We fly medicine to clinics that have a field next door but no road worth the name. I need a six-rotor delivery drone that hovers, lowers a cargo box on a line, leaves it on the ground and flies home. The load is 2.5 kg in a carton of 220 x 200 x 120 mm. It should reach the ground from 20 m up, in under two minutes. The box has to let go by itself once it has landed, because the people below aren't trained, and they must be able to open it without tools. If power fails, the box must not run away down the line. If the line snags, the pilot needs a way to get rid of it.

The clinics are about a mile out, so give me ten minutes in the air with the box full. We charge six-cell packs, so the aircraft runs on 22.2 V. Ready to fly with a full box it should stay under 11 kg, and it has to fit our carrying rack: 1.5 m across with the propellers turned any way, 0.6 m high, standing on its own legs with the box on. It lands on rough grass, in dry weather. The pilot needs a steady picture from the horizon to 80 degrees down, held level through 20 degrees of bank. Use the action camera we already have: the body is 59 x 41 x 21 mm, 82 g with its lens hood.

We'll build twenty a year. We're a small drone workshop: we can't work carbon sheet, and at that number there'll be no hard tooling.

## Design

## What the aircraft has to lift and survive

My mass budget is 6.3 kg with an empty box. The pieces add up nearer 7.0 kg, so I size for 9.5 kg loaded, or 93 N.

- **Hover:** 93 / 6 = 15.5 N per rotor.
- **Line:** payload plus about 0.7 kg of box is 3.2 kg, or 31 N.
- **Rough landing:** 2 g on two legs puts 93 N on each foot.

## Four choices that set the layout

| Choice | Taken | Alternative | Why it loses |
|---|---|---|---|
| Propeller | 406 mm (16 in), motors on a 900 mm circle | 14 in | Thrust goes with the fourth power of diameter: 91 N in all at the same speed, less than the weight; turning it faster costs 14 % more power in hover |
| | | 18 in | Fits at 1,459 mm, but leaves 20 mm a side and needs longer arms for endurance not asked for |
| Line store | Spool 6 mm wide, line wound in many layers | Single-layer drum, 18 mm core | 24 m needs 413 turns, so a drum 207 mm long |
| Release | Pin in a track, worked by slack line | Powered hook | Needs a battery and a radio link at the line's end |
| | | Open hook | Any slack frees it |
| Legs | On four arms | On all six | Two more legs to carry, and they stand in front of the box's opening ends |

Neighbouring propeller tips pass 450 - 406 = 44 mm apart. The two legless arms point along the box's opening direction.

## Arms and hub

Each arm is a bought carbon tube, 20 x 18 mm. Two clamps, at 60 and 95 mm from the centre, hold it between hub plates 26 mm apart. A landing bends the tube most at the outer clamp's edge: 93 N x 334 mm / 270 mm³ = 115 MPa. No hole is drilled there. Dowels of 2 mm in the clamps set each tube's angle and keep the motors upright.

## Rotor drive

I estimate 26 N per propeller at 6,000 rpm and 0.62 N m, the motor's peak. Six give 156 N, 1.67 times the weight. Hover takes 0.62 x 15.5 / 26 = 0.37 N m, under the rated 0.45, at about 4,630 rpm. That is 1,080 W at the shafts, or 57 A from 22.2 V at 85 % efficiency; at the budgeted mass it would be about 50 A. Two 8 Ah packs, used to 80 %, last 13 minutes.

## Winch

The full spool carries line at 20 mm radius: 31 N x 0.020 m = 0.62 N m. The gearmotor gives 0.8 rated and 1.1 peak. A spring-applied brake on the motor holds 0.1 x 19 = 1.9 N m without power.

The winch hangs on a 20 kg load cell, which senses touchdown and snags. With 20 m out, the turns still lie at 11.6 mm radius, so the brake slips at 164 N. That is inside the cell's 196 N and the line's 445 N. On the bare core it would slip at 211 N, over the cell's rating, so the last 4 m are only a reserve.

The eyelets sit between the tangents of the full and the empty spool. A hood 0.3 mm outside the flanges, closer than the 0.5 mm line is thick, and a leaf spring keep slack turns in place. A hot-wire cutter in the dock sheds a snagged line.

## Letting go on the ground

The box's weight holds the coupler's cross pin in the track's apex. On landing, the pin falls 4.5 mm onto a ramp, turns 60 degrees while dropping another 12 mm, and lifts out through wide slots. For loading, the coupler is pushed in by hand and turned the other way into a parking seat.

When docked, a ribbed spigot keys the box, and four foam pads steady it. Squeezing them takes 4 x 600 mm² x 6 kPa = 14 N; the winch has 1.1 / 0.020 - 31 = 24 N spare.

## Box

Both shells come off one form, 1.4 mm thick, with sides that lean 20 degrees and so release easily. A cap closes each end on two sprung clips. The clips lie in 6 mm recesses, so they can bend while the box stands on its floor.

## Camera

Two direct-drive motors give 0.08 N m each. The roll axis runs through the centre of mass of what it turns, so the torque goes into steadying. The gimbal's 290 g on four 1.2 N/mm balls swings at 20 Hz, well below the rotors' 77 Hz at hover.

## Materials and processes for twenty a year

| Pieces | Material | Process | What it asks of the shape |
|---|---|---|---|
| Hub plates, leg plates, tray, small plates | 6061-T6, 1.9 mm | Laser; press-fit holes drilled | Flat parts, rounded corners |
| Tube clamps, motor mounts | 6061-T6 | Milled | Few set-ups, pocket radii |
| Struts | 6061-T6 | Turned | Tapped ends |
| Shaft, coupler | Stainless 303 | Turned | Bar size kept as the largest diameter |
| Line keeper | Spring steel 301 | Laser, bent | One bend |
| Box shells | ASA | Vacuum formed, routed | Draft, even wall |
| Caps, clips, socket, rails | PA12 | Sintered | Layers along the bend |
| Leg fittings, hangers, dock, gimbal, mount covers, lead comb, mast sockets | PA12 | Sintered | Screw pilots, open pockets |
| Winch frame, spool | PA12 | Sintered, then bored or turned | Fits finished in one set-up |
| Pads, buffer, mats, carton blocks | Foam | Cut | Flat |
| Power and winch boards | FR4 | Etched, populated | Plugs facing their leads |

Motors, speed controllers, propellers, gearmotor, packs, converter and radios are bought; the camera is the one you already have.

## Wiring

Each flight pack has an 80 A fuse and an anti-spark plug, which is the main disconnect. The 10 AWG leads snap into a comb under the hub before they reach the power board. A 12 V converter on the tray feeds the winch from the same packs. Supply and signal wires run inside the arms. Leads to the camera hang in a slack loop. The arming switch feeds a wire without which the winch, gimbal and cutter are dead and the brake sets.

## Assembly and service

Nuts, load cell and power board go on the lower plate. The finished arms are laid in on a jig, and the upper plate is bolted down. Legs, hangers, gimbal and winch follow, then the tray with its dock and the winch's converter, the flight packs, the box, and the propellers last. The flight packs slide out sideways after two straps each. For the winch, the tray comes off first; two screws from below then free it.

## Check against the brief

Three changes called for below are not yet in the model that follows: the release catch, the caps' new catches and grips, and the stronger motors with their supply. All of them must be in before a drone is handed over.

- **Payload 2.5 kg:** met on estimated thrust, 156 N against 93 N. The reserve for gusts is missed: it should be twice the weight. Stronger motors must give it: 2 x 93 / 6 = 31 N each, so 0.62 x 31 / 26 = 0.74 N m, and a little more for their own added weight. The motor has to be worked out together with the fuses, plugs and thicker leads that it needs.
- **Carton:** met with its 200 mm side along the box; 240 mm between the cap ribs. It rests on the edges of the clips' recesses, 6 mm off the floor, with 143 mm under the socket. Loose, it could slide 20 mm either way, onto a clip's hook. So two foam blocks in each cap stand (240 - 200) / 2 = 20 mm over the ribs and hold its ends, clear of the hooks.
- **20 m in two minutes:** met; 24 m is about 264 turns, 73 s at 216 rpm.
- **Release by itself:** missed; not safe yet. In the air, more than 4.5 mm of slack could start a release, so the line must stay tight. A catch must hold the pin in the apex until the ground pushes in a feeler under the box. How the feeler reaches the pin past the carton has to be worked out, and on soft grass it has to be tested.
- **Opening without tools:** missed. Two clips per cap bend open by hand, but they have no grip tab, and the lower ones leave only 4 mm to the ground. No finger fits there, so fixed catches that let go as the cap tips out must replace the lower clips, and the upper ones need grip tabs. How the cap tips without jamming in the shell, and how the tabs fit under the tray, has to be worked out; then untrained hands have to test it.
- **Power failure:** met; the brake holds three times the load.
- **Snagged line:** cutter fitted, to be tested.
- **Ten minutes:** 13 by estimate, to be flown. That the control, telemetry and video links reach the clinics, a mile out, isn't shown: their range has to be worked out with the ground antennas, then tested with the drone down at 20 m.
- **22.2 V:** met; the winch, too, runs off the flight packs, through a 12 V converter. A three-cell pack of its own would have to be charged separately. Winch, cutter, brake and board together peak at 3.6 + 2 + 0.2 + 0.5 = 6.3 A, and the converter gives 10 A. It can't take up the power that the sinking box drives back through the motor, at most 31 N x 0.45 m/s = 14 W; a 25 W resistor on the tray does.
- **Under 11 kg:** met at about 9.5 kg, though 0.7 kg over my own budget, partly because the plates are aluminium.
- **1.5 m across, 0.6 m high:** met, 1,306 and 501 mm.
- **Rough grass:** the box clears the ground by 30 mm; hard landings to be tested.
- **Camera:** range met, 20 degrees up to 90 down and 25 degrees of roll each way; steadiness to be flown. Until the box is lowered, it hides part of the view straight down. This stays open: you have to tell me whether the rest is enough to pick a spot by; if not, the camera must move further forward.
- **Twenty a year, no carbon sheet, no hard tooling:** met.

Other trade-offs: full thrust draws about 124 A at the same 85 % efficiency, but six motors at their 27 A peak would take 160 A, all that the two fuses carry. The stronger motors take 124 x (31 / 26)^1.5 = 161 A at full thrust, so fuses, plugs and leads must be chosen anew, with room to spare. Joined straight, the fuller pack would charge the other, so each has an ideal diode on the power board. Even so, only packs of like charge may be plugged together, or the fuller one could feed full thrust alone, 124 A through its one 80 A fuse. The line hangs 28 mm off centre, and the rotors trim out 31 N x 0.028 m = 0.9 N m.

design.py (build123d, millimetres) builds the pieces and their assembly, and ends with product, the parts list, where each made piece names the folder of its shop programs. Its other words: bodies: what moves as one, the first standing still; joins: how the copies of a body hold; joints: a tree, each at 0 in the pose drawn; after: joints that move first; holds_by: the pair that keeps a setting, or hand, or load; lifted: off the floor for this move; stops: copies that meet at the end of a range; couples: gears, screws, belts and cables; cables: drawn only; order: each copy with the way it comes from, and how far; show: about six seconds of the product at work; comes_out: pulls right out; bends: pressed aside as the other moves; limbs: a latch, tab or flap that bends as part of its piece; carries: the load of its use; yearly: how many are made in a year; spec: the ratings, loads, sizes and flows of such a product; drives: what moves each axis; tools: tool points with their payload; balances: it walks, flies, swims or balances. Part 1 of 3:

FILE: design.py
"""Six-rotor delivery drone with a winch, a self-releasing cargo box and a camera gimbal."""

import math

from build123d import *


# ---------------------------------------------------------------- stock and holes
SHEET = 1.9
CLEAR_M3, CLEAR_M4, CLEAR_M5 = 3.4, 4.5, 5.5
CLINCH_HOLE, PILOT, SMALL_PILOT, SMALL_CLEAR, LEAD_IN = 4.2, 2.3, 1.7, 2.4, 0.5
BOND, SLIDE, DOWEL_HOLE = 0.1, 0.4, 2.98  # glue line and sliding gap of sintered faces; reamed for a 3 m6 pin
WASHER, WASHER_M4 = 0.5, 0.8

# ---------------------------------------------------------------- arms and hub
ARM_ANGLES = [30 + 60 * k for k in range(6)]
ARM_Z, MOTOR_R = 352, 450
TUBE_D, TUBE_BORE, TUBE_FROM, TUBE_LENGTH = 20, 18, 54, 370
CLAMP_W, CLAMP_T, CLAMP_H, CLAMP_GAP, CLAMP_BOLT, CLAMP_HOLE = 33, 8, 13, 0.3, 13, 3.2  # height and gap from the tube's axis
KEY, KEY_HOLE, KEY_CLEAR = (2, 6), 1.98, 2.1  # dowels in the clamps' crowns place them on the plate, and clock tube and motor
HUB_FLAT, HUB_CORNER, HUB_CLAMPS = 102, 111, (60, 95)
HUB_WINDOW = [(60, -9), (99, -26), (99, 26), (60, 9)]
HUB_SLOT, HUB_EYE, LEAD_SLOT = (77.5, 22, 14), 45, (0, -17, 44, 22)  # the power board lifts out through the eye
COMB, COMB_Y, COMB_SCREW, COMB_THROAT, LEAD_D, LEAD_Z = (64, 7, 14), -38, 27.5, 4.6, 5.5, 328.5  # strain relief of the 10 AWG pack leads
LOWER_Z, UPPER_Z = ARM_Z - CLAMP_H - SHEET, ARM_Z + CLAMP_H
DECK_Z = UPPER_Z + SHEET
HUB_BOLTS = [(r, s * CLAMP_BOLT) for r in HUB_CLAMPS for s in (-1, 1)]

# ---------------------------------------------------------------- motor mount, motor, propeller; x from the motor's axis
MOUNT_Z, MOUNT_H = ARM_Z - CLAMP_GAP, CLAMP_H - CLAMP_GAP
MOUNT_FROM, MOUNT_TO, MOUNT_NOSE_R, MOUNT_CLAMPS = -60, 21, 6, (-54, -32)
MOUNT_DECK, MOUNT_POCKET_W, MOUNT_WINDOW, MOUNT_CORNER, MOUNT_EYE = 3, 26, (-28, -16), 3.5, 9
MOUNT_TAPER_FROM, MOUNT_NOSE_H = -22, 6
COVER_H, COVER_BEVEL, COVER_WALL = 24, (6, 8), 1.2
COVER_SCREW, COVER_POST_D, COVER_SEAT, COVER_NOTCH = (14, 0), 8.6, 8, (13.5, 12, 19)  # the notch's middle, length and depth
MOTOR_D, MOTOR_H, MOTOR_BASE_H, MOTOR_PCD = 44, 30, 5, 25  # 4014 outrunner: four M3 on 25 mm
MOTOR_TEETH, MOTOR_POLES, MOTOR_BEARING, MOTOR_BEARINGS_Z = 12, 14, (4, 11, 4), (1.5, 18)
PROP_D, PROP_PITCH, PROP_HUB_D, PROP_HUB_H, PROP_CAP_H, PROP_HOLES = 406, 137, 20, 5, 2, 6  # 4 mm pilot, two M3 at 12 mm
PROP_Z = MOUNT_Z + MOTOR_H
BLADE = [(8, 5, 5), (22, 7, 8), (45, 11, 18), (75, 13, 24), (110, 12, 20), (150, 9, 13), (185, 6, 8), (PROP_D / 2, 3, 5)]  # radius, ahead, behind
PROP_ANGLES = dict(zip(ARM_ANGLES, (116, 141, 141, 43, 123, 150)))
ESC_FROM, ESC_TO, ESC_W, ESC_H, SINK_FROM, SINK_H, TIE_X = -96, -24, 28, 9, -68, 3, -80

# ---------------------------------------------------------------- legs; x from the centre, heights from the floor
LEG_ANGLES, LEG_LEAN = [30, 150, 210, 330], 1.9
LEG_TOP, LEG_HEAD, LEG_KNEE, LEG_ANKLE, LEG_SOLE = 371, 332, 266, 22, 5
LEG_ROOT, LEG_TIP, LEG_CLAMPS, LEG_CLAMP_T, LEG_CLAMP_H = (298, 350), (422, 444), (306, 342), 10, 12.5
PEG_D, PEG_L = 5, 1.8  # a peg in each clamp half keys the leg to its tube
LEG_BAR, LEG_SPACER_D, LEG_RUNGS = 5, 8, (LEG_KNEE, 165, 85)
FOOT_L, FOOT_W, FOOT_H, FOOT_SCREW_Z = 30, 17, 17, 11
FOOT_X = sum(LEG_TIP) / 2

# ---------------------------------------------------------------- tray and batteries
HANGER_R, HANGER_L, HANGER_W = 146, 20, 36
HANGER_PLATE_L = 14  # spreads the bolts' and the strut's load over the nylon
STRUT_D, STRUT_L, STRUT_THREAD = 8, 98, 11.5
TRAY_L, TRAY_W = 284, 212
TRAY_TOP = LOWER_Z - STRUT_L
TRAY_Z = TRAY_TOP - SHEET
PACK, PACK_X, STRAP_Y, STRAP_W, STRAP_T = (60, 165, 50), 75, 35, 20, 1.5
SMALL_PACK, SMALL_PACK_Y = (34, 75, 26), 81  # the winch's converter, strapped down like a pack
PAD, PAD_PITCH = (30, 20, 12), (160, 152)  # open-cell polyurethane of 6 kPa at 40 %: the winch squeezes all four that far with 14 N of its spare 24 N
MAT_T = 2
PACK_Z = TRAY_TOP + MAT_T
PLUGS, PLUG, PLUG_COVER_L, PLUG_PITCH = [(-48, -142, 333), (51, -149, 333)], (22, 22, 10.5), 14, 11  # XT90

# ---------------------------------------------------------------- winch; y along the spool, x and z from its axis
WINCH_X, WINCH_Z, LINE_X, LINE_Y = 5, 302, 20, 20  # the eyelets lie between the full and the empty spool's tangents
LINE_D, LINE_R, LINE_LENGTH = 0.5, 20, 24000
CORE_D, FLANGE_D, FLANGE_T, BARREL_W = 18, 47, 2.5, 6  # the barrel is too narrow for the line to heap
SPOOL_HUB_D, SPOOL_FLATS, SPOOL_FROM, SPOOL_SCREW_Y = 22, 20, 6, 10
SPOOL_BORE, HOOD_GAP = 12.03, 0.3  # reamed to slide on h9 bar, so that the flanges run true under the hood, closer than the line is thick
SHAFT_D, SHAFT_STEP_D, JOURNAL_D, SHAFT_FROM, SHAFT_TO, SET_SCREW_Y = 12, 10.4, 8.005, -9, 36, -2  # journal 8 k5
SHAFT_BORE, SHAFT_BORE_L, SET_SCREW_D, CIRCLIP_Y, CIRCLIP_GROOVE = 6, 13, 4, 33.3, (6, 0.75)  # groove for DIN 6799 size 6
SPOOL_BEARING, BEARING_Y, FRAME_BORE, BOSS_D = (8, 16, 5), 27, 15.98, 21  # 688 bearing; its seat and the gearmotor's are one bore
GEAR_D, GEAR_FACE, GEAR_L, GEAR_PCD, GEAR_PILOT, GEAR_WALL, BRAKE = 32, -15, 85, 26, (15.95, 2), 5, (26, 16)
TUNNEL_W, TUNNEL_ROOF, TUNNEL_FLOOR, TUNNEL_ROOM = 40, 19, -17, (34, 15)
HOOD_R, HOOD_T, HOOD_SKIRT, HOOD_FROM, CHEEK_T = FLANGE_D / 2 + HOOD_GAP, 2.5, -8, 11.5, 3
CELL, CELL_AT, CELL_FREE, CELL_FIXED = (80, 12.7, 12.7), (10, 4), (20, 35), (-20, -35)  # bar load cell: two M4, two M5
CELL_Z, CELL_PAD_Z = LOWER_Z - SHEET - CELL[2], 12
KEEPER_T, KEEPER_W, KEEPER_BEND, KEEPER_FREE, KEEPER_L = 0.3, 5, 1.5, 20, 48  # bent 20 degrees further than it sits on the full spool
KEEPER_X, KEEPER_Z, KEEPER_TAB, KEEPER_SCREWS = -40, -1, (14, 8), (4, 10)
KEEPER_KNEE = LINE_R - LINE_D / 2 - KEEPER_Z

# ---------------------------------------------------------------- dock; heights from the tray's top
LOCATOR_D, LOCATOR_PILOT, LOCATOR_EAR, LOCATOR_SPIGOT, TOWER_D, TOWER_BORE = 42, 36, 27, (29, 17), 24, 18
DOCK_RIBS, DOCK_RIB_W, DOCK_RIB_H, DOCK_POINT = 12, 3.6, 3, 2.5
EYELET, EYELETS_Z, CUTTER, CUTTER_Z, BUFFER = (3, 8, 3), (26, 35.5), (4, 14, 4), 30, (7, 17, 3)
SENSOR, SENSOR_AT = (14, 24, 8), (-9, LINE_Y)
RESISTOR, RESISTOR_AT = (28, 26, 15), (-26, 47)  # takes up what the sinking box drives back

# ---------------------------------------------------------------- cargo box, about its middle
BOX_AT = (LINE_X, LINE_Y, 130)
BOX_HALF_L, BOX_FLOOR_L, BOX_HALF_H = 168, 131, 100
BOX_END, BOX_BEVEL_FROM, BOX_SIDE_BEVEL, BOX_EDGE_R, BOX_WALL, TRIM_GAP = 131, 112, 14, 10, 1.4, 0.1
BOX_SLOPE = (BOX_HALF_L - BOX_FLOOR_L) / BOX_HALF_H
CAP_T, CAP_HALF_H, SLOT_Y, SLOT_L, SLOT_W = 1.4, BOX_HALF_H - (BOX_END - BOX_BEVEL_FROM), 106, 97, 6.5
CLIP_W, CLIP_GAP, CLIP_HOOK, CLIP_FACE, CLIP_SEAT, CLIP_BEND = 90, 0.3, 2.8, 27, 10, 8
REBATE_W, REBATE_FROM, REBATE_H, REBATE_DRAFT = 100, 101, 6, 30  # the clip flexes in it while the box stands on its floor
SPIGOT_INSET, SPIGOT_T, SPIGOT_L, SPIGOT_TAPER, SPREADER = 2.5, 1.6, 7, 15, (244, 52)
CAP_RIBS, CAP_RIB_PITCH, CAP_RIB_H = 4, 52, 11
CARTON_L, BLOCK, BLOCK_Z = 200, 40, -32  # foam blocks between the caps' ribs keep the carton off the clips' hooks
COUPLER_D, COUPLER_L, COUPLER_Z, COUPLER_PIN_Z, COUPLER_NOSE, COUPLER_GRIP = 16, 58, 72, 10, 3, 16  # the grip is knurled
COUPLER_WELL, COUPLER_THREAD, SWIVEL_L = (10, 26), 7.5, 20  # the swivel and the line's knot lie in the well
SOCKET_D, SOCKET_HOLE, SOCKET_RISE, SOCKET_DEPTH, SOCKET_BODY_D, CUP_DEPTH = 41, 41.6, 0.5, 48, 28, 11
TRACK, TRACK_SLOT, TRACK_TWIST, TRACK_FALL = (23, 5.4), (23.6, 5), 5, 4.5  # degrees a mm; the pin falls so far onto the release ramp
TRACK_TURN, TRACK_EXITS, PARK_TURN, PARK_DROP = 60, (35, 50, 65), -30, 13
TRACK_DROP = TRACK_FALL + TRACK_TURN / TRACK_TWIST

# ---------------------------------------------------------------- gimbal
GIMBAL_Z, TILT_X, TILT = 292, -181, 35
GIMBAL_D, GIMBAL_L, GIMBAL_STATOR, GIMBAL_PCD, GIMBAL_WALL, GIMBAL_ARM_T = 40, 24, 8, 19, 4, 6
ROLL_FACE, TILT_FACE = -116, -61
ROLL_Y = -24  # the roll axis passes through the centre of mass of all that it turns
NECK_W, NOSE_SLOT_W, NOSE_SLOT_X, PRONG_W, GIMBAL_BALLS_X = 16, 20, -107, 16, (-135, -185)
GIMBAL_BALLS = [(x, s * (NOSE_SLOT_W + PRONG_W) / 2) for x in GIMBAL_BALLS_X for s in (-1, 1)]
CAMERA, LENS_AT, LENS_D, LENS_L, CRADLE_WALL = (21, 59, 41), (-14, 5), 23, 15, 2  # action camera body, 59 x 41 x 21
CRADLE_LIP, CRADLE_PLAY, CRADLE_END, CRADLE_LUGS, CAMERA_CLAMP_T, CAMERA_PAD = 2, 0.3, 31, [(14.5, -15), (14.5, 15)], 2.5, (14, 30)
STEADY_SENSOR, STEADY_SCREWS, STEADY_X = (22, 15), (-8, 8), 16.5  # the inertial sensor behind the camera
CAMERA_LOOP = (-140, 4, 318)  # the slack of the leads to the cradle hangs beside the roll motor

# ---------------------------------------------------------------- boards and avionics
PCB = 1.6
POWER_FLAT, POWER_Z, POWER_HOLES = 42, LOWER_Z + 8, [(x, y) for x in (-20.5, 20.5) for y in (-35.5, 35.5)]
POWER_LEADS, POWER_5V, POWER_AUX = [(x, -12) for x in (-13.5, -4.5, 4.5, 13.5)], (36, 0), (-37, 0)
ARM_PLUG, ARM_PLUG_FROM, ARM_PINS_R, ARM_PITCH, BOARD_HOLE = (25.5, 15.6, 8.2), 27, 29, 7.2, 3.2  # XT60PW
ARM_PLUG_Z = POWER_Z + PCB + ARM_PLUG[2] / 2
CONTROL, CONTROL_Y, CONTROL_Z = (76, 76), -62, TRAY_Z + 6
CONTROL_HOLES = [(x, y) for x in (-34, 34) for y in (-34, 34)]
SOCKETS = {"supply": (31, -6), "motor": (-12, -33), "encoder": (14, -33), "brake": (-32, -6), "cell": (-32, 18), "cutter": (32, 25), "link": (32, 10), "limit": (-8, 33), "resistor": (-20, 33)}
DAMPERS, DAMPER_D, DAMPER_H, DAMPER_NECK = [(x, y) for x in (-31, 31) for y in (-54, 54)], 14, 12, 7
PILOT_BOX, PILOT_Z = (82, 50, 16), DECK_Z + DAMPER_H + SHEET
MAST_R, MAST_ANGLE, MAST_D, MAST_L, MAST_SCREWS, MAST_FOOT, MAST_BOSS = 88, 60, 6, 110, 12, 5, 20
SWITCH_AT, SWITCH_D, BUZZER_AT = (88, -14), 8, (88, 14)
RADIO, RADIO_AT, RADIO_TURN, RECEIVER, RECEIVER_R = (26, 44, 11), (66, -84), -37, (26, 40, 12), 86
STEADIER, STEADIER_R, SENDER, SENDER_R = (40, 40, 12), 88, (24, 36, 10), 86

UP, DOWN = (Align.CENTER, Align.CENTER, Align.MIN), (Align.CENTER, Align.CENTER, Align.MAX)


def polar(r, angle):
    return r * math.cos(math.radians(angle)), r * math.sin(math.radians(angle))


def turned(point, angle):
    x, y = polar(point[0], angle)
    u, v = polar(point[1], angle + 90)
    return x + u, y + v


def cross(pcd):
    """Four holes on a circle, on its diagonals."""
    return [polar(pcd / 2, 45 + 90 * k) for k in range(4)]


def back_from(y):
    """A sketch plane with x across and z up, from which an extrusion runs toward -y."""
    return Plane.XZ.offset(-y)


def leg_half_gap(z):
    return LEG_CLAMP_H + (z - ARM_Z) * math.tan(math.radians(LEG_LEAN))


def leg_edge(side, z):
    """x of the leg's inner (0) or outer (1) edge at a height."""
    return LEG_ROOT[side] + (LEG_TIP[side] - LEG_ROOT[side]) * max(LEG_KNEE - z, 0) / (LEG_KNEE - LEG_ANKLE)


def strut_side(angle):
    return 1 if angle in (30, 210) else -1


LEG_SPACERS = [((leg_edge(0, z) + leg_edge(1, z)) / 2, z) for z in LEG_RUNGS]
COMB_SCREWS = [(s * COMB_SCREW, COMB_Y) for s in (-1, 1)]
LEG_BOLTS = [(x, ARM_Z + s * CLAMP_BOLT) for x in LEG_CLAMPS for s in (-1, 1)]
STRUTS = [turned((HANGER_R, strut_side(a) * CLAMP_BOLT), a) for a in LEG_ANGLES]
MAST_HOLES = [turned((MAST_R, s * MAST_SCREWS), MAST_ANGLE) for s in (-1, 1)]
LOCATOR_SCREWS = [(LINE_X, LINE_Y + s * LOCATOR_EAR) for s in (-1, 1)]
PADS = [(LINE_X + s * PAD_PITCH[0] / 2, LINE_Y + t * PAD_PITCH[1] / 2) for s in (-1, 1) for t in (-1, 1)]
CELL_SCREWS = [(CELL_AT[0] + x, CELL_AT[1]) for x in CELL_FIXED]
WINCH_SCREWS = [(CELL_AT[0] + x - WINCH_X, CELL_AT[1]) for x in CELL_FREE]
ALL_HUB_BOLTS = [turned(p, a) for a in ARM_ANGLES for p in HUB_BOLTS]


# ================================================================ hub and arms
def hub_outline():
    with BuildSketch() as outline:
        RegularPolygon(HUB_FLAT, 6, major_radius=False)
        RegularPolygon(HUB_CORNER, 6, major_radius=False, rotation=30, mode=Mode.INTERSECT)
        fillet(outline.vertices(), 8)
        with PolarLocations(HUB_SLOT[0], 6, ARM_ANGLES[0]):
            SlotOverall(*HUB_SLOT[1:], mode=Mode.SUBTRACT)
    return outline.sketch


def make_lower_plate():
    tip = GIMBAL_BALLS_X[1] - PRONG_W / 2
    with BuildSketch() as window:
        Polygon(*HUB_WINDOW, align=None)
        fillet(window.vertices(), 5)
    with BuildSketch() as nose:  # two prongs carry the gimbal's dampers
        with Locations((tip, ROLL_Y)):
            Rectangle(-tip - HUB_SLOT[0] - 10, NOSE_SLOT_W + 2 * PRONG_W, align=(Align.MIN, Align.CENTER))
    with BuildPart() as plate:
        with BuildSketch() as outline:
            add(hub_outline())
            add(nose.sketch)
            with Locations((NOSE_SLOT_X, ROLL_Y)):
                Rectangle(-tip, NOSE_SLOT_W, align=(Align.MAX, Align.CENTER), mode=Mode.SUBTRACT)
            fillet(outline.vertices().group_by(Axis.X)[0], PRONG_W / 2 - 1)
            fillet([v for v in outline.vertices() if tip + PRONG_W < v.X < -HUB_SLOT[0] and round(abs(v.Y - ROLL_Y), 3) in (NOSE_SLOT_W / 2, NOSE_SLOT_W / 2 + PRONG_W)], 3)
            with PolarLocations(0, 5, 240, 300):
                add(window.sketch, mode=Mode.SUBTRACT)
            with Locations(LEAD_SLOT[:2]):
                RectangleRounded(*LEAD_SLOT[2:], 6, mode=Mode.SUBTRACT)
            with Locations(*ALL_HUB_BOLTS, *POWER_HOLES):
                Circle(CLINCH_HOLE / 2, mode=Mode.SUBTRACT)
            with Locations(*[polar(r, a) for r in HUB_CLAMPS for a in ARM_ANGLES]):
                Circle(KEY_CLEAR / 2, mode=Mode.SUBTRACT)
            with Locations(*[(x, y + ROLL_Y) for x, y in GIMBAL_BALLS]):
                Circle(DAMPER_NECK / 2, mode=Mode.SUBTRACT)
            with Locations(*CELL_SCREWS):
                Circle(CLEAR_M5 / 2, mode=Mode.SUBTRACT)
            with Locations(*COMB_SCREWS):
                Circle(CLEAR_M3 / 2, mode=Mode.SUBTRACT)
        extrude(amount=SHEET)
    return plate.part


def make_lead_comb():
    """z = 0 lies under the lower plate; the silicone leads are pushed up into its eyes."""
    w = COMB_THROAT / 2
    with BuildPart() as comb:
        with BuildSketch(Plane.XZ) as side:
            Rectangle(COMB[0], COMB[2], align=(Align.CENTER, Align.MAX))
            fillet(side.vertices().group_by(Axis.Y)[0], 3)
            with Locations(*[(x, LEAD_Z - LOWER_Z) for x, _ in POWER_LEADS]):
                Circle(LEAD_D / 2, mode=Mode.SUBTRACT)
                Polygon((w, 0), (-w, 0), (-w, -3), (-w - 1.2, -6), (w + 1.2, -6), (w, -3), align=None, mode=Mode.SUBTRACT)
        extrude(amount=COMB[1] / 2, both=True)
        with Locations((-COMB_SCREW, 0), (COMB_SCREW, 0)):
            Hole(PILOT / 2)
    return comb.part


def make_upper_plate():
    with BuildSketch() as eye:
        RegularPolygon(HUB_EYE, 6, major_radius=False)
        fillet(eye.vertices(), 7)
    with BuildPart() as plate:
        with BuildSketch():
            add(hub_outline())
            add(eye.sketch, mode=Mode.SUBTRACT)
            with Locations(*ALL_HUB_BOLTS):
                Circle(CLEAR_M3 / 2, mode=Mode.SUBTRACT)
            with Locations(*DAMPERS):
                Circle(DAMPER_NECK / 2, mode=Mode.SUBTRACT)
            with Locations(*MAST_HOLES):
                Circle(CLINCH_HOLE / 2, mode=Mode.SUBTRACT)
            with Locations(SWITCH_AT):
                Circle(SWITCH_D / 2, mode=Mode.SUBTRACT)
        extrude(amount=SHEET)
    return plate.part


def saddle(width, height=CLAMP_H, lean=0):
    """Half a tube clamp seen along the tube, whose axis is the origin; the back leans by an angle."""
    rise = width / 2 * math.tan(math.radians(lean))
    with BuildSketch() as half:
        Polygon((-width / 2, CLAMP_GAP), (width / 2, CLAMP_GAP), (width / 2, height + rise), (-width / 2, height - rise), align=None)
        Circle(TUBE_D / 2, mode=Mode.SUBTRACT)
        lips = half.vertices().group_by(Axis.Y)[0].sort_by(Axis.X)[1:3]
        chamfer(lips, LEAD_IN)
        fillet([v for v in half.vertices() if v.Y > height - 1], 1)
    return half.sketch


def make_tube_clamp():
    with BuildPart() as clamp:
        extrude(saddle(CLAMP_W), CLAMP_T / 2, both=True)
        with Locations(*[Pos(s * CLAMP_BOLT, CLAMP_H, 0) * Rot(-90, 0, 0) for s in (-1, 1)]):
            Hole(CLAMP_HOLE / 2)
        with Locations(Pos(0, CLAMP_H, 0) * Rot(-90, 0, 0)):
            Hole(KEY_HOLE / 2)
    return clamp.part


def make_arm_tube(pegs=()):
    """Ordered cut and drilled; no hole lies at the outer hub clamp, where it is bent most."""
    with BuildPart() as tube:
        with BuildSketch(Plane.YZ):
            Circle(TUBE_D / 2)
            Circle(TUBE_BORE / 2, mode=Mode.SUBTRACT)
        extrude(amount=TUBE_LENGTH)
        for r, side in ((HUB_CLAMPS[0], DOWN), (MOTOR_R + MOUNT_CLAMPS[0], UP)):
            with Locations((r - TUBE_FROM, 0, 0)):
                Cylinder(KEY_CLEAR / 2, TUBE_D, align=side, mode=Mode.SUBTRACT)
        for r in pegs:
            with Locations(Pos(r - TUBE_FROM, 0, 0) * Rot(90, 0, 0)):
                Cylinder(PEG_D / 2 + BOND, 2 * TUBE_D, mode=Mode.SUBTRACT)
    return tube.part


def mount_outline():
    with BuildSketch() as outline:
        with Locations(((MOUNT_FROM + MOUNT_TO) / 2, 0)):
            Rectangle(MOUNT_TO - MOUNT_FROM, CLAMP_W)
        fillet(outline.vertices().group_by(Axis.X)[-1], MOUNT_NOSE_R)
        fillet(outline.vertices().group_by(Axis.X)[0], 1)
    return outline.sketch


def mount_window():
    with BuildSketch() as window, Locations((sum(MOUNT_WINDOW) / 2, 0)):
        RectangleRounded(MOUNT_WINDOW[1] - MOUNT_WINDOW[0], TUBE_D + 1, MOUNT_CORNER)
    return window.sketch


def make_motor_mount():
    with BuildPart() as mount:
        extrude(mount_outline(), -MOUNT_H)
        with BuildSketch(Plane.YZ.offset(MOUNT_FROM)), Locations((0, CLAMP_GAP)):
            Circle(TUBE_D / 2)
        extrude(amount=sum(MOUNT_WINDOW) / 2 - MOUNT_FROM, mode=Mode.SUBTRACT)
        extrude(mount_window(), -MOUNT_H, mode=Mode.SUBTRACT)
        with BuildSketch(Plane.XY.offset(-MOUNT_DECK)), Locations((MOUNT_WINDOW[0] + 30, 0)):
            RectangleRounded(60, MOUNT_POCKET_W, MOUNT_CORNER)
        extrude(amount=-MOUNT_H, mode=Mode.SUBTRACT)
        with BuildSketch(Plane.XZ):
            Polygon((MOUNT_TAPER_FROM, -MOUNT_H), (MOUNT_TO, -MOUNT_H), (MOUNT_TO, -MOUNT_NOSE_H), align=None)
        extrude(amount=CLAMP_W, both=True, mode=Mode.SUBTRACT)
        with Locations(*[(x, s * CLAMP_BOLT) for x in MOUNT_CLAMPS for s in (-1, 1)], COVER_SCREW):
            Hole(3 / 2)
        with Locations(*cross(MOTOR_PCD)):
            Hole(CLEAR_M3 / 2)
        Hole(MOUNT_EYE / 2)
    return mount.part


def cover_form(inset):
    run, rise = COVER_BEVEL
    facets = [((MOUNT_TO, 0), (rise, 0)), ((0, CLAMP_W / 2), (0, rise)), ((0, -CLAMP_W / 2), (0, -rise))]
    with BuildPart() as form:
        with BuildSketch(), Locations(((MOUNT_FROM + MOUNT_TO) / 2, 0)):
            RectangleRounded(MOUNT_TO - MOUNT_FROM - 2 * inset, CLAMP_W - 2 * inset, MOUNT_NOSE_R - inset)
        extrude(amount=inset - COVER_H)
        for point, outward in facets:
            split(bisect_by=Plane((*point, rise - COVER_H), z_dir=(*outward, -run)).offset(-inset), keep=Keep.BOTTOM)
    return form.part


def make_mount_cover():
    """Closes the mount over the motor's screws and leads; it is open toward the speed controller."""
    middle, length, depth = COVER_NOTCH
    with BuildPart() as cover:
        add(cover_form(0))
        add(cover_form(COVER_WALL), mode=Mode.SUBTRACT)
        with BuildSketch(Plane.XZ):
            Polygon((MOUNT_TAPER_FROM, -COVER_H), (MOUNT_TO, -COVER_H), (MOUNT_TO, -MOUNT_NOSE_H), (MOUNT_TAPER_FROM, -MOUNT_H), align=None)
        extrude(amount=CLAMP_W, both=True, mode=Mode.INTERSECT)
        with BuildSketch(back_from(CLAMP_W)), Locations((middle, 0)):
            RectangleRounded(length, 2 * depth, 2)
        extrude(amount=CLAMP_W - MOUNT_POCKET_W / 2 + 4, mode=Mode.SUBTRACT)
        with Locations((*COVER_SCREW, -MOUNT_DECK)):
            Cylinder(COVER_POST_D / 2, COVER_H, align=DOWN)
        add(cover_form(0), mode=Mode.INTERSECT)
        with Locations(Pos(*COVER_SCREW, -COVER_H) * Rot(180, 0, 0)):
            CounterBoreHole(CLEAR_M3 / 2, 3.1, COVER_H - COVER_SEAT)
    return cover.part


def make_motor_base():
    _, outside, width = MOTOR_BEARING
    low, high = MOTOR_BEARINGS_Z
    with BuildPart() as base:
        with BuildSketch(Plane.XZ):
            Polygon((outside / 2, 0), (19.5, 0), (20.5, 1), (20.5, MOTOR_BASE_H), (7, MOTOR_BASE_H), (7, high + width), (outside / 2, high + width),
                    (outside / 2, high), (4.5, high), (4.5, low + width), (outside / 2, low + width), align=None)
        revolve(axis=Axis.Z)
        with BuildSketch(), PolarLocations(14, 4):
            SlotOverall(10, 7, rotation=90)
        extrude(amount=MOTOR_BASE_H, mode=Mode.SUBTRACT)
        with Locations(*cross(MOTOR_PCD)):
            Hole(3 / 2)
    return base.part


def make_motor_winding():
    with BuildPart() as stator:
        with BuildSketch(Plane.XY.offset(9)):
            Circle(10.5)
            with PolarLocations(14, MOTOR_TEETH):
                Rectangle(8, 2)
            with PolarLocations(17.9, MOTOR_TEETH):
                Rectangle(1, 7)
            Circle(7, mode=Mode.SUBTRACT)
        extrude(amount=12)
        with BuildSketch(Plane.YZ.offset(11)), Locations((0, 15)):
            SlotOverall(16, 5.4, rotation=90)
        coil = extrude(amount=6, mode=Mode.PRIVATE)
        with PolarLocations(0, MOTOR_TEETH):
            add(coil)
    return stator.part


def make_motor_bell():
    r, shaft = MOTOR_D / 2, MOTOR_BEARING[0] / 2 - 0.01
    with BuildPart() as bell:
        with BuildSketch(Plane.XZ):
            Polygon((0, 0.3), (3.5, 0.3), (3.5, 1.3), (shaft, 1.3), (shaft, 22.2), (3, 22.2), (3, 24.5), (r - 1.4, 24.5), (r - 1.4, 6.5), (r, 6.5), (r, 25), (r - 2, 27),
                    (10, 28), (9.5, MOTOR_H), (shaft, MOTOR_H), (shaft, MOTOR_H + 4), (0, MOTOR_H + 4), align=None)
        revolve(axis=Axis.Z)
        with BuildSketch(Plane.XY.offset(9)), PolarLocations(r - 2, MOTOR_POLES):
            Rectangle(2, 6.5)
        extrude(amount=12)
        with BuildSketch(Plane.XY.offset(24)):  # vents
            Circle(r - 3)
            Circle(11, mode=Mode.SUBTRACT)
            with PolarLocations(15, 6):
                Rectangle(12, 2.5, mode=Mode.SUBTRACT)
        extrude(amount=5, mode=Mode.SUBTRACT)
        with Locations(*[(s * PROP_HOLES, 0, MOTOR_H) for s in (-1, 1)]):
            Cylinder(3 / 2, 5.5, align=DOWN, mode=Mode.SUBTRACT)
    return bell.part


def make_propeller(hand):
    """hand 1 turns anticlockwise seen from above, -1 clockwise."""
    sections = []
    for r, ahead, behind in BLADE:
        pitch = min(PROP_PITCH / (2 * math.pi * r), 0.008 * r)
        thick = max(3.6 - r / 45, 1.1)
        spot = lambda y, lift: (hand * y, PROP_HUB_H / 2 + y * pitch + lift)
        crown = ahead - 0.4 * (ahead + behind)
        with BuildSketch(Plane.YZ.offset(r)) as section:
            with BuildLine():
                ThreePointArc(spot(ahead, 0.2), spot(crown, thick * 0.6), spot(-behind, 0.2))
                Line(spot(-behind, 0.2), spot(-behind, -0.2))
                ThreePointArc(spot(-behind, -0.2), spot(crown, -thick * 0.4), spot(ahead, -0.2))
                Line(spot(ahead, -0.2), spot(ahead, 0.2))
            make_face()
        sections.append(section.sketch.face())
    with BuildPart() as propeller:
        blade = loft(sections)
        add(blade, rotation=(0, 0, 180))
        Cylinder(PROP_HUB_D / 2, PROP_HUB_H, align=UP)
        Hole(4 / 2)
        with Locations((-PROP_HOLES, 0), (PROP_HOLES, 0)):
            Hole(3.2 / 2)
    return propeller.part


def make_propeller_cap():
    with BuildPart() as cap:
        Cylinder(PROP_HUB_D / 2, PROP_CAP_H, align=UP)
        chamfer(cap.edges().sort_by(Axis.Z)[-1], 0.6)
        with Locations((-PROP_HOLES, 0), (PROP_HOLES, 0)):
            Hole(3.2 / 2)
    return cap.part


def make_speed_controller():
    """Sleeved board; its capacitors rise to the tube at the inner end."""
    with BuildPart() as sleeve:
        with Locations(((ESC_FROM + ESC_TO) / 2, 0, 0)):
            Box(ESC_TO - ESC_FROM, ESC_W, ESC_H, align=DOWN)
        chamfer(sleeve.edges().filter_by(Axis.Z).group_by(Axis.X)[0], 6)
        fillet(sleeve.edges().group_by(Axis.Z)[0], 1)
        with Locations((TIE_X, 0, 0)):
            Box(22, 16, CLAMP_H - TUBE_D / 2, align=UP)
    return sleeve.part


def make_heat_sink():
    with BuildPart() as sink:
        with Locations(((SINK_FROM + ESC_TO - 1) / 2, 0, 0)):
            Box(ESC_TO - 1 - SINK_FROM, ESC_W - 2, SINK_H, align=DOWN)
        with BuildSketch(), Locations((SINK_FROM + 16, 0)):
            Rectangle(34, 8)
        extrude(amount=-SINK_H, mode=Mode.SUBTRACT)
    return sink.part


def make_cable_tie():
    """Round the tube, whose axis is the origin, and the speed controller."""
    with BuildSketch() as bundle:
        with BuildLine():
            top, w = -CLAMP_H, ESC_W / 2
            lean = math.degrees(math.atan2(top, w) + math.acos(TUBE_D / 2 / math.hypot(w, top)))
            x, z = polar(TUBE_D / 2, lean)
            Polyline((-x, z), (-w, top), (-w, top - ESC_H), (w, top - ESC_H), (w, top), (x, z))
            ThreePointArc((x, z), (0, TUBE_D / 2), (-x, z))
        make_face()
    with BuildPart() as tie:
        with BuildSketch(Plane.YZ):
            offset(bundle.sketch, 1)
            with Locations((0, TUBE_D / 2 + 2.2)):
                Rectangle(5, 3.6)
            add(bundle.sketch, mode=Mode.SUBTRACT)
        extrude(amount=1.8, both=True)
    return tie.part


# ================================================================ legs
def make_leg_plate():
    rail = lambda side, z: (leg_edge(side, z) + (1 - 2 * side) * LEG_BAR * 0.56, z)
    cells = [[rail(0, LEG_RUNGS[-1]), rail(0, LEG_ANKLE), rail(1, LEG_ANKLE), rail(1, LEG_RUNGS[-1])]]
    levels = (LEG_HEAD + LEG_BAR / 2, *LEG_RUNGS)
    for high, low in zip(levels, levels[1:]):
        cells += [[rail(0, high), rail(0, low), rail(1, low)], [rail(0, high), rail(1, low), rail(1, high)]]
    with BuildSketch() as windows:
        for cell in cells:
            with BuildSketch(mode=Mode.ADD):
                Polygon(*cell, align=None)
                offset(amount=-LEG_BAR / 2 + 0.3)
        with Locations(*LEG_SPACERS):
            Circle(LEG_SPACER_D / 2 + 1, mode=Mode.SUBTRACT)
        fillet(windows.vertices(), 1)
        with Locations((sum(LEG_CLAMPS) / 2, ARM_Z + 2)):
            SlotOverall(22, 12)
    with BuildPart() as plate:
        with BuildSketch() as outline:
            Polygon((LEG_ROOT[0], LEG_TOP), (LEG_ROOT[0], LEG_KNEE), (LEG_TIP[0], LEG_ANKLE), (LEG_TIP[0], LEG_SOLE),
                    (LEG_TIP[1], LEG_SOLE), (LEG_TIP[1], LEG_ANKLE), (LEG_ROOT[1], LEG_KNEE), (LEG_ROOT[1], LEG_TOP), align=None)
            fillet(outline.vertices(), 4)
            add(windows.sketch, mode=Mode.SUBTRACT)
            with Locations(*LEG_BOLTS, *LEG_SPACERS, (FOOT_X, FOOT_SCREW_Z)):
                Circle(CLEAR_M3 / 2, mode=Mode.SUBTRACT)
        extrude(amount=SHEET)
    return plate.part


def printed_clamp(length, height, lean):
    with BuildPart() as clamp:
        extrude(saddle(HANGER_W, height, lean), length / 2, both=True)
        with Locations(*[Pos(s * CLAMP_BOLT, height, 0) * Rot(-90, 0, 0) for s in (-1, 1)]):
            Hole(CLEAR_M3 / 2)
    return clamp.part


def make_leg_clamp():
    with BuildPart() as clamp:
        add(printed_clamp(LEG_CLAMP_T, LEG_CLAMP_H, LEG_LEAN))
        with BuildSketch(back_from(TUBE_D / 2)):
            Circle(PEG_D / 2)
        extrude(amount=PEG_L)
        chamfer(clamp.edges().filter_by(GeomType.CIRCLE).sort_by_distance((0, 0, 0))[0], LEAD_IN)
    return clamp.part


def make_leg_spacer(z):
    with BuildPart() as spacer:
        with BuildSketch(Plane.XZ):
            Circle(LEG_SPACER_D / 2)
            Circle(CLEAR_M3 / 2, mode=Mode.SUBTRACT)
        extrude(amount=CLAMP_H, both=True)
        for s in (-1, 1):
            split(bisect_by=Plane((0, s * leg_half_gap(z), 0), z_dir=(0, -s, math.tan(math.radians(LEG_LEAN)))))
    return spacer.part


def make_foot():
    with BuildPart() as foot:
        Box(FOOT_L, FOOT_W, FOOT_H, align=UP)
        fillet([*foot.edges().filter_by(Axis.Z), *foot.edges().group_by(Axis.Z)[0]], 5)
        with BuildSketch(Plane.XY.offset(LEG_SOLE)), Locations(*[(0, s * (leg_half_gap(FOOT_SCREW_Z) + SHEET / 2)) for s in (-1, 1)]):
            Rectangle(LEG_TIP[1] - LEG_TIP[0] + 0.6, SHEET + 0.7)
        extrude(amount=FOOT_H, mode=Mode.SUBTRACT)
        with Locations(Pos(0, -FOOT_W / 2, FOOT_SCREW_Z) * Rot(90, 0, 0)):
            CounterBoreHole(PILOT / 2, CLEAR_M3 / 2, 4)
    return foot.part


# ================================================================ tray
def make_hanger():
    return printed_clamp(HANGER_L, CLAMP_H, 0)


def make_hanger_plate():
    with BuildPart() as plate:
        with BuildSketch():
            RectangleRounded(HANGER_PLATE_L, HANGER_W, 3)
            with Locations((0, -CLAMP_BOLT), (0, CLAMP_BOLT)):
                Circle(CLEAR_M3 / 2, mode=Mode.SUBTRACT)
        extrude(amount=SHEET)
    return plate.part


def make_strut():
    with BuildPart() as strut:
        Cylinder(STRUT_D / 2, STRUT_L, align=UP)
        chamfer(strut.edges().filter_by(GeomType.CIRCLE), LEAD_IN)
        with Locations(Pos(0, 0, STRUT_L), Rot(180, 0, 0)):
            add(tapped_room(3, 2.5, STRUT_THREAD), mode=Mode.SUBTRACT)
    return strut.part


def tapped_room(d, core, depth):
    """A blind tapped hole below z = 0, with the drill's run-on and point."""
    with BuildPart() as room:
        with BuildSketch(Plane.XZ):
            Polygon((0, 0), (0, -depth - 3 - 0.3 * core), (core / 2, -depth - 3), (core / 2, -depth), (d / 2, -depth), (d / 2, 0), align=None)
        revolve(axis=Axis.Z)
    return room.part


def make_tray():
    with BuildPart() as tray:
        with BuildSketch():
            RectangleRounded(TRAY_L, TRAY_W, 10)
            for s in (-1, 1):  # lightening windows and strap slots
                with Locations((s * PACK_X, 0)):
                    RectangleRounded(PACK[0] - 14, 92, 6, mode=Mode.SUBTRACT)
                    with GridLocations(PACK[0] + 2.5, 2 * STRAP_Y, 2, 2):
                        RectangleRounded(2.5, STRAP_W + 2, 1, mode=Mode.SUBTRACT)
                with Locations((s * 125, 0)):
                    RectangleRounded(18, 140, 6, mode=Mode.SUBTRACT)
                with Locations((s * PACK_X, -76), (s * PACK_X, 76)):
                    SlotOverall(64, 18, mode=Mode.SUBTRACT)
                with Locations((0, SMALL_PACK_Y + s * (SMALL_PACK[0] + 2.5) / 2)):
                    RectangleRounded(STRAP_W + 2, 2.5, 1, mode=Mode.SUBTRACT)
            with Locations((0, CONTROL_Y)):
                RectangleRounded(52, 62, 6, mode=Mode.SUBTRACT)
                with Locations(*CONTROL_HOLES):
                    Circle(CLINCH_HOLE / 2, mode=Mode.SUBTRACT)
            with Locations((0, SMALL_PACK_Y)):
                RectangleRounded(56, 18, 6, mode=Mode.SUBTRACT)
            with Locations((LINE_X, LINE_Y)):
                Circle((LOCATOR_PILOT + SLIDE) / 2, mode=Mode.SUBTRACT)
            with Locations(*STRUTS, *LOCATOR_SCREWS):
                Circle(CLEAR_M3 / 2, mode=Mode.SUBTRACT)
        extrude(amount=SHEET)
    return tray.part


def dock_rib(inner, root, point):
    """A radial rib from the height root to its pointed end; the points of spigot and cup steer each other aside."""
    w, shoulder = DOCK_RIB_W / 2, point + math.copysign(DOCK_POINT, root - point)
    with BuildPart() as rib:
        with BuildSketch(Plane.YZ.offset(inner)):
            Polygon((-w, root), (w, root), (w, shoulder), (0.2, point), (-0.2, point), (-w, shoulder), align=None)
        extrude(amount=DOCK_RIB_H + LEAD_IN, dir=(1, 0, 0))
    return rib.part


def make_locator():
    """z = 0 lies on the tray. Its ribbed spigot centres the box and keys it; the tower stops the bare coupler, and holds the eyelets and the cutter."""
    spigot, low, tower, bore, roof, top = LOCATOR_SPIGOT[0] / 2, -LOCATOR_SPIGOT[1], TOWER_D / 2, TOWER_BORE / 2, EYELETS_Z[0], EYELETS_Z[1] + EYELET[2]
    with BuildPart() as locator:
        with BuildSketch():
            SlotCenterToCenter(2 * LOCATOR_EAR, 8, rotation=90)
        extrude(amount=9)
        with BuildSketch(Plane.XZ):
            Polygon((0, low), (spigot, low), (spigot, -SHEET), (LOCATOR_PILOT / 2 - LEAD_IN, -SHEET), (LOCATOR_PILOT / 2, LEAD_IN - SHEET), (LOCATOR_PILOT / 2, 0), (LOCATOR_D / 2, 0),
                    (LOCATOR_D / 2, 2.5), (tower, 6), (tower, CUTTER_Z + CUTTER[2]), (7, top), (0, top), align=None)
        revolve(axis=Axis.Z)
        with PolarLocations(0, DOCK_RIBS):
            add(dock_rib(spigot - LEAD_IN, -SHEET, low))
        with BuildSketch(Plane.XZ):  # a lead-in on the ribs
            Polygon((spigot, low), (spigot + 4, low), (spigot + 4, low + 4), align=None)
        revolve(axis=Axis.Z, mode=Mode.SUBTRACT)
        with BuildSketch(Plane.XZ):
            Polygon((0, low), (spigot - 1, low), (bore, low + 12), (bore, roof), (0, roof), align=None)
        revolve(axis=Axis.Z, mode=Mode.SUBTRACT)
        for z in EYELETS_Z:
            with Locations((0, 0, z)):
                Cylinder(EYELET[1] / 2 + BOND, EYELET[2], align=UP, mode=Mode.SUBTRACT)
        Hole(EYELET[0] / 2 + 1)
        with BuildSketch(Plane.XY.offset(CUTTER_Z)), Locations((0, -tower / 2)):
            SlotCenterToCenter(tower, CUTTER[1] + 2 * BOND, rotation=90)
        extrude(amount=CUTTER[2] + SLIDE, mode=Mode.SUBTRACT)
        with BuildSketch(Plane.YZ), Locations((0, 5)):  # the limit sensor sees the coupler through this window
            RectangleRounded(8, 7, 2)
        extrude(amount=-LOCATOR_D, mode=Mode.SUBTRACT)
        with Locations((0, -LOCATOR_EAR), (0, LOCATOR_EAR)):
            Hole(PILOT / 2)
    return locator.part


def make_buffer():
    return make_ring(*BUFFER)


def make_pad():
    with BuildPart() as pad:
        with BuildSketch():
            RectangleRounded(*PAD[:2], 5)
        extrude(amount=PAD[2])
    return pad.part


def make_mat(size):
    """Keeps a pack's pouch off the tray, and from sliding."""
    with BuildPart() as mat:
        with BuildSketch():
            RectangleRounded(size[0] - 1, size[1], 3)
        extrude(amount=MAT_T)
    return mat.part


def make_pack(size):
    with BuildPart() as pack:
        Box(*size, align=UP)
        fillet(pack.edges().filter_by(Axis.Y), 3)
    return pack.part


def make_strap(size):
    with BuildPart() as strap:
        with BuildSketch(Plane.XZ) as loop:
            with Locations((0, (size[2] - MAT_T - SHEET) / 2)):
                Rectangle(size[0], size[2] + MAT_T + SHEET)
            fillet(loop.vertices().group_by(Axis.Y)[-1], 3)
            inside = loop.sketch_local
            offset(amount=STRAP_T)
            add(inside, mode=Mode.SUBTRACT)
        extrude(amount=STRAP_W / 2, both=True)
    return strap.part


def make_connector(length, width, height):
    """A mated XT pair along x; two bevels on its minus side key it."""
    with BuildPart() as pair:
        Box(length, width, height)
        chamfer(pair.edges().filter_by(Axis.X).group_by(Axis.Y)[0], height / 4)
    return pair.part


def make_plug_cover():
    """Snaps over the solder cups of a pack connector, from x = 0."""
    _, width, height = PLUG
    with BuildPart() as cover:
        with BuildSketch(Plane.YZ):
            RectangleRounded(width, height, 3)
        with BuildSketch(Plane.YZ.offset(PLUG_COVER_L)):
            RectangleRounded(PLUG_PITCH + LEAD_D + 2, LEAD_D + 2, 3)
        loft()
    return cover.part


# ================================================================ winch
def make_winch_frame():
    """A tunnel, open below, joins the gearmotor's wall to a hood that keeps slack line between the spool's flanges."""
    half, outer, seat = TUNNEL_W / 2, HOOD_R + HOOD_T, CELL_Z - WINCH_Z
    near, far = (LINE_Y + s * (BARREL_W / 2 + FLANGE_T + LEAD_IN) for s in (-1, 1))
    pad_from, pad_to, boss_to = CELL_AT[1] - 8, WINCH_SCREWS[1][0] + 6, BEARING_Y + SPOOL_BEARING[2]
    with BuildPart() as frame:
        with BuildSketch(back_from(HOOD_FROM)), Locations((0, (TUNNEL_ROOF + TUNNEL_FLOOR) / 2)):
            RectangleRounded(TUNNEL_W, TUNNEL_ROOF - TUNNEL_FLOOR, 3)
        extrude(amount=HOOD_FROM - GEAR_FACE)
        with BuildSketch(back_from(far + CHEEK_T)):
            Circle(outer)
            split(bisect_by=Plane.ZX)
            Rectangle(2 * outer, -HOOD_SKIRT, align=(Align.CENTER, Align.MAX))
        extrude(amount=far + CHEEK_T - HOOD_FROM)
        with BuildSketch(back_from(far + CHEEK_T)):
            Circle(GEAR_PCD / 2 + 4.5)
        extrude(amount=CHEEK_T)
        with BuildSketch(back_from(boss_to)):
            Circle(BOSS_D / 2)
        extrude(amount=boss_to - far)
        with BuildSketch(back_from(near)):  # the load cell's pad, with a rib under it
            Polygon((half - 3, CELL_PAD_Z), (pad_to, CELL_PAD_Z), (pad_to, TUNNEL_ROOF), (half - 3, TUNNEL_ROOF), align=None)
        extrude(amount=near - pad_from)
        with BuildSketch(back_from(pad_from + 2.5)):
            Polygon((half, HOOD_SKIRT), (pad_to, CELL_PAD_Z), (half, CELL_PAD_Z), align=None)
        extrude(amount=2.5)
        with Locations(((WINCH_SCREWS[0][0] + WINCH_SCREWS[1][0]) / 2, CELL_AT[1], TUNNEL_ROOF)):
            Box(25, CELL[1], seat - TUNNEL_ROOF, align=UP)
        with Locations((KEEPER_X, LINE_Y, KEEPER_Z)):
            Box(-KEEPER_X - half, KEEPER_TAB[1], KEEPER_TAB[0], align=(Align.MIN, Align.CENTER, Align.MIN))
        with BuildSketch(back_from(near)), Locations((0, TUNNEL_ROOM[1])):
            Rectangle(TUNNEL_ROOM[0], 2 * outer, align=(Align.CENTER, Align.MAX))
        extrude(amount=near - GEAR_FACE - GEAR_WALL, mode=Mode.SUBTRACT)
        with BuildSketch(back_from(far)):
            Circle(HOOD_R)
            Rectangle(2 * HOOD_R, outer, align=(Align.CENTER, Align.MAX))
        extrude(amount=far - near, mode=Mode.SUBTRACT)
        with Locations((0, LINE_Y, KEEPER_Z + KEEPER_TAB[0])):  # the keeper's window
            Box(outer, KEEPER_W + 2, 8, align=(Align.MAX, Align.CENTER, Align.MIN), mode=Mode.SUBTRACT)
        with Locations(*[Pos(KEEPER_X, LINE_Y, KEEPER_Z + z) * Rot(0, -90, 0) for z in KEEPER_SCREWS]):
            Hole(SMALL_PILOT / 2, 8)
        with Locations(Pos(0, boss_to, 0) * Rot(-90, 0, 0)):
            Hole(FRAME_BORE / 2)
            with Locations(*cross(GEAR_PCD)):  # the driver reaches the gearmotor's screws through the cheek
                CounterBoreHole(CLEAR_M3 / 2, CLEAR_M4 / 2, boss_to - far)
        chamfer([e for e in frame.edges().filter_by(GeomType.CIRCLE) if abs(e.radius - FRAME_BORE / 2) < 0.01 and round(e.arc_center.Y) in (GEAR_FACE, boss_to)], LEAD_IN)
        with Locations(*[(*p, CELL_PAD_Z) for p in WINCH_SCREWS]):
            Cylinder(CLEAR_M4 / 2, seat - CELL_PAD_Z, align=UP, mode=Mode.SUBTRACT)
    return frame.part


def make_spool():
    near, far, bore = LINE_Y - BARREL_W / 2, LINE_Y + BARREL_W / 2, SPOOL_BORE / 2
    hub, rim, last = SPOOL_HUB_D / 2, FLANGE_D / 2, far + FLANGE_T
    with BuildPart() as spool:
        with BuildSketch():
            Polygon((bore, SPOOL_FROM), (hub, SPOOL_FROM), (hub, near - FLANGE_T), (rim, near - FLANGE_T), (rim, near - 1), (rim - 2, near), (CORE_D / 2, near),
                    (CORE_D / 2, far), (rim - 2, far), (rim, far + 1), (rim, last), (bore + LEAD_IN, last), (bore, last - LEAD_IN), align=None)
        revolve(axis=Axis.Y)
        with BuildSketch(back_from(near - FLANGE_T)), Locations((0, -SPOOL_FLATS / 2 - 1), (0, SPOOL_FLATS / 2 + 1)):
            Rectangle(SPOOL_HUB_D, 2)
        extrude(amount=near - FLANGE_T - SPOOL_FROM, mode=Mode.SUBTRACT)
        with Locations((0, SPOOL_SCREW_Y, 0)):
            Hole(CLAMP_HOLE / 2)
        with Locations(Pos(0, last, CORE_D / 2 + 1.5) * Rot(-90, 0, 0)):  # the line's end is knotted behind this hole
            CounterBoreHole(0.75, 2, 1.5, FLANGE_T)
    return spool.part


def make_line_keeper():
    """A leaf that presses the turns down at every filling of the spool. Its tab lies on z = 0."""
    t, r, knee = KEEPER_T, KEEPER_BEND, KEEPER_KNEE
    with BuildPart() as keeper:
        with BuildSketch(Plane.XZ) as side:
            Polygon((1, 0), (knee + t, 0), (knee + t, KEEPER_L), (knee, KEEPER_L), (knee, t), (1, t), align=None)
            fillet(side.vertices().sort_by_distance((knee + t, 0, 0))[0], r + t)
            fillet(side.vertices().sort_by_distance((knee, t, 0))[0], r)
        extrude(amount=KEEPER_W / 2, both=True)
        with BuildSketch():
            RectangleRounded(*KEEPER_TAB, 1, align=(Align.MIN, Align.CENTER))
        extrude(amount=t)
        with Locations(*[(x, 0) for x in KEEPER_SCREWS]):
            Hole(SMALL_CLEAR / 2)
    return keeper.part

def shaft_profile():
    """Radius and y, from the coupling's end. Only the last 9 mm are a journal."""
    r, body, step = JOURNAL_D / 2, SHAFT_D / 2, SHAFT_STEP_D / 2
    return [(body - LEAD_IN, SHAFT_FROM), (body, SHAFT_FROM + LEAD_IN), (body, BEARING_Y - 1), (step, BEARING_Y - 1), (step, BEARING_Y), (r, BEARING_Y), (r, SHAFT_TO - LEAD_IN), (r - LEAD_IN, SHAFT_TO)]


def make_spool_shaft():
    floor = SHAFT_FROM + SHAFT_BORE_L
    with BuildPart() as shaft:
        with BuildSketch():
            Polygon((0, floor + 0.3 * SHAFT_BORE), (SHAFT_BORE / 2, floor), (SHAFT_BORE / 2, SHAFT_FROM), *shaft_profile(), (0, SHAFT_TO), align=None)
            with Locations((CIRCLIP_GROOVE[0] / 2, CIRCLIP_Y)):
                Rectangle(2, CIRCLIP_GROOVE[1], align=Align.MIN, mode=Mode.SUBTRACT)
        revolve(axis=Axis.Y)
        with Locations((0, SPOOL_SCREW_Y, 0)):
            Hole(3 / 2)
        with Locations((0, SET_SCREW_Y, 0)):
            Cylinder(SET_SCREW_D / 2, SHAFT_D, align=DOWN, mode=Mode.SUBTRACT)
    return shaft.part


def make_gearmotor():
    """Face at z = 0, body above it."""
    r, pilot, proud = GEAR_D / 2, GEAR_PILOT[0] / 2, -GEAR_PILOT[1]
    with BuildPart() as motor:
        with BuildSketch(Plane.XZ):
            Polygon((3.05, proud), (pilot, proud), (pilot, 0), (r, 0), (r, 35), (r - 1, 35), (r - 1, 76), (r - 2, 76), (r - 2, GEAR_L - 1), (r - 3, GEAR_L),
                    (0, GEAR_L), (0, 8.2), (3.05, 8.2), align=None)
        revolve(axis=Axis.Z)
        with Locations(*cross(GEAR_PCD)):
            Cylinder(3 / 2, 6, align=UP, mode=Mode.SUBTRACT)
    return motor.part


def make_gearmotor_shaft():
    with BuildPart() as shaft:
        with Locations((0, 0, 8)):
            Cylinder(SHAFT_BORE / 2 - 0.01, 26, align=DOWN)
        with Locations((0, -3, -7)):
            Box(6, 1, 12, align=DOWN, mode=Mode.SUBTRACT)
    return shaft.part


def make_winch_brake():
    """On the motor's rear shaft: springs clamp its disc, and only a live coil frees it."""
    with BuildPart() as brake:
        Cylinder(BRAKE[0] / 2, BRAKE[1], align=UP)
        chamfer(brake.edges().sort_by(Axis.Z)[-1], 1)
        with BuildSketch(Plane.XY.offset(4)):
            Circle(BRAKE[0] / 2)
            Circle(BRAKE[0] / 2 - 1.5, mode=Mode.SUBTRACT)
        extrude(amount=1, mode=Mode.SUBTRACT)
    return brake.part


def make_load_cell():
    with BuildPart() as cell:
        Box(*CELL, align=UP)
        with BuildSketch(Plane.XZ), Locations((0, CELL[2] / 2)):
            with Locations((-4.5, 0), (4.5, 0)):
                Circle(5)
        extrude(amount=CELL[1], both=True, mode=Mode.SUBTRACT)
        for d, places in ((4, CELL_FREE), (5, CELL_FIXED)):
            with Locations(*[(x, 0) for x in places]):
                Hole(d / 2)
    return cell.part


def make_cell_shim():
    with BuildPart() as shim:
        with BuildSketch():
            with Locations((sum(CELL_FIXED) / 2, 0)):
                RectangleRounded(28, 14, 2)
            with Locations(*[(x, 0) for x in CELL_FIXED]):
                Circle(CLEAR_M5 / 2, mode=Mode.SUBTRACT)
        extrude(amount=SHEET)
    return shim.part


def make_eyelet(bore, outside, length):
    with BuildPart() as eye:
        add(make_ring(bore, outside, length))
        fillet(eye.edges().filter_by(GeomType.CIRCLE).group_by(SortBy.RADIUS)[0], length / 3)
    return eye.part


def make_coupler():
    """Its knurled top stands 12 mm or more over the socket."""
    bore, depth = COUPLER_WELL
    with BuildPart() as plug:
        Cylinder(COUPLER_D / 2, COUPLER_L, align=UP)
        chamfer(plug.edges().sort_by(Axis.Z)[0], COUPLER_NOSE)
        chamfer(plug.edges().sort_by(Axis.Z)[-1], 1)
        with Locations((0, 0, COUPLER_L)):
            CounterSinkHole(bore / 2, bore / 2 + LEAD_IN, depth, 90)
        with Locations((0, 0, COUPLER_L - depth)):
            add(tapped_room(4, 3.3, COUPLER_THREAD), mode=Mode.SUBTRACT)
        with Locations((0, 0, COUPLER_PIN_Z)):
            Cylinder(DOWEL_HOLE / 2, COUPLER_D + 2, rotation=(0, 90, 0), mode=Mode.SUBTRACT)
    return plug.part


def make_swivel():
    with BuildPart() as swivel:
        with BuildSketch(Plane.XZ):
            Polygon((0, -6), (2, -6), (2, 3), (2.7, 3), (2.7, 11), (1.2, 13), (1.2, 14.5), (0, 14.5), align=None)
        revolve(axis=Axis.Z)
        with BuildSketch():
            RegularPolygon(5.5 / 2, 6, major_radius=False)
        extrude(amount=3)
        with BuildSketch(Plane.XZ), Locations((0, SWIVEL_L - 3)):
            Circle(3)
            Circle(1.8, mode=Mode.SUBTRACT)
        extrude(amount=0.6, both=True)
    return swivel.part


# ================================================================ cargo box
def rebate_form(inset):
    grown = inset * math.tan(math.radians(45 - REBATE_DRAFT / 2))
    with BuildPart() as rebate:
        with BuildSketch(Plane.XY.offset(REBATE_H - BOX_HALF_H + inset)), Locations((0, REBATE_FROM - grown)):
            RectangleRounded(REBATE_W + 2 * grown, 60, 5 + grown, align=(Align.CENTER, Align.MIN))
        extrude(amount=-2 * REBATE_H, taper=-REBATE_DRAFT)
        fillet(rebate.edges().group_by(Axis.Z)[-1], 2 + inset)
    return rebate.part


def box_form(inset):
    """The lower half's shape, run on past its seam and its ends, and inset from the outside."""
    bevel = BOX_SIDE_BEVEL / (BOX_END - BOX_BEVEL_FROM)
    faces = [((0, 0, -BOX_HALF_H), (0, 0, -1))]
    for s in (-1, 1):
        faces += [((s * BOX_HALF_L, 0, 0), (s, 0, -BOX_SLOPE)), ((0, s * BOX_BEVEL_FROM, -BOX_HALF_H), (0, s, -1))]
        faces += [((s * BOX_HALF_L, t * BOX_BEVEL_FROM, 0), (s, t * bevel, -BOX_SLOPE)) for t in (-1, 1)]
    with BuildPart() as form:
        with Locations((0, 0, 30)):
            Box(600, 600, 200, align=DOWN)
        for point, outward in faces:
            split(bisect_by=Plane(point, z_dir=outward).offset(-BOX_EDGE_R), keep=Keep.BOTTOM)
        offset(amount=BOX_EDGE_R - inset, kind=Kind.ARC)
        with PolarLocations(0, 2):
            add(rebate_form(inset), mode=Mode.SUBTRACT)
    return form.part


def box_shell():
    with BuildPart() as shell:
        add(box_form(0))
        add(box_form(BOX_WALL), mode=Mode.SUBTRACT)
        with Locations((0, 0, -TRIM_GAP)):
            Box(3 * BOX_HALF_L, 2 * (BOX_END - TRIM_GAP), 2 * BOX_HALF_H, align=DOWN, mode=Mode.INTERSECT)
    return shell.part


def clip_slots():
    with BuildSketch() as slots, Locations((0, -SLOT_Y), (0, SLOT_Y)):
        SlotOverall(SLOT_L, SLOT_W)
    return slots.sketch


def make_box_bottom():
    with BuildPart() as shell:
        add(box_shell())
        with BuildSketch(Plane.XY.offset(-BOX_HALF_H)):
            add(clip_slots())
        extrude(amount=REBATE_H + 5, mode=Mode.SUBTRACT)
    return shell.part


def make_box_top():
    with BuildPart() as shell:
        add(make_box_bottom())
        Hole(SOCKET_HOLE / 2)
    return shell.part


def make_seam_rail():
    """Bonded inside both shells along their seam."""
    x, t, h = BOX_HALF_L - BOX_WALL * math.hypot(1, BOX_SLOPE), 1.6, 12
    with BuildPart() as rail:
        with BuildSketch(Plane.XZ):
            Polygon((x, 0), (x - h * BOX_SLOPE, h), (x - h * BOX_SLOPE - t, h), (x - t - 1, 0), (x - h * BOX_SLOPE - t, -h), (x - h * BOX_SLOPE, -h), align=None)
        extrude(amount=BOX_BEVEL_FROM - 7, both=True)
    return rail.part
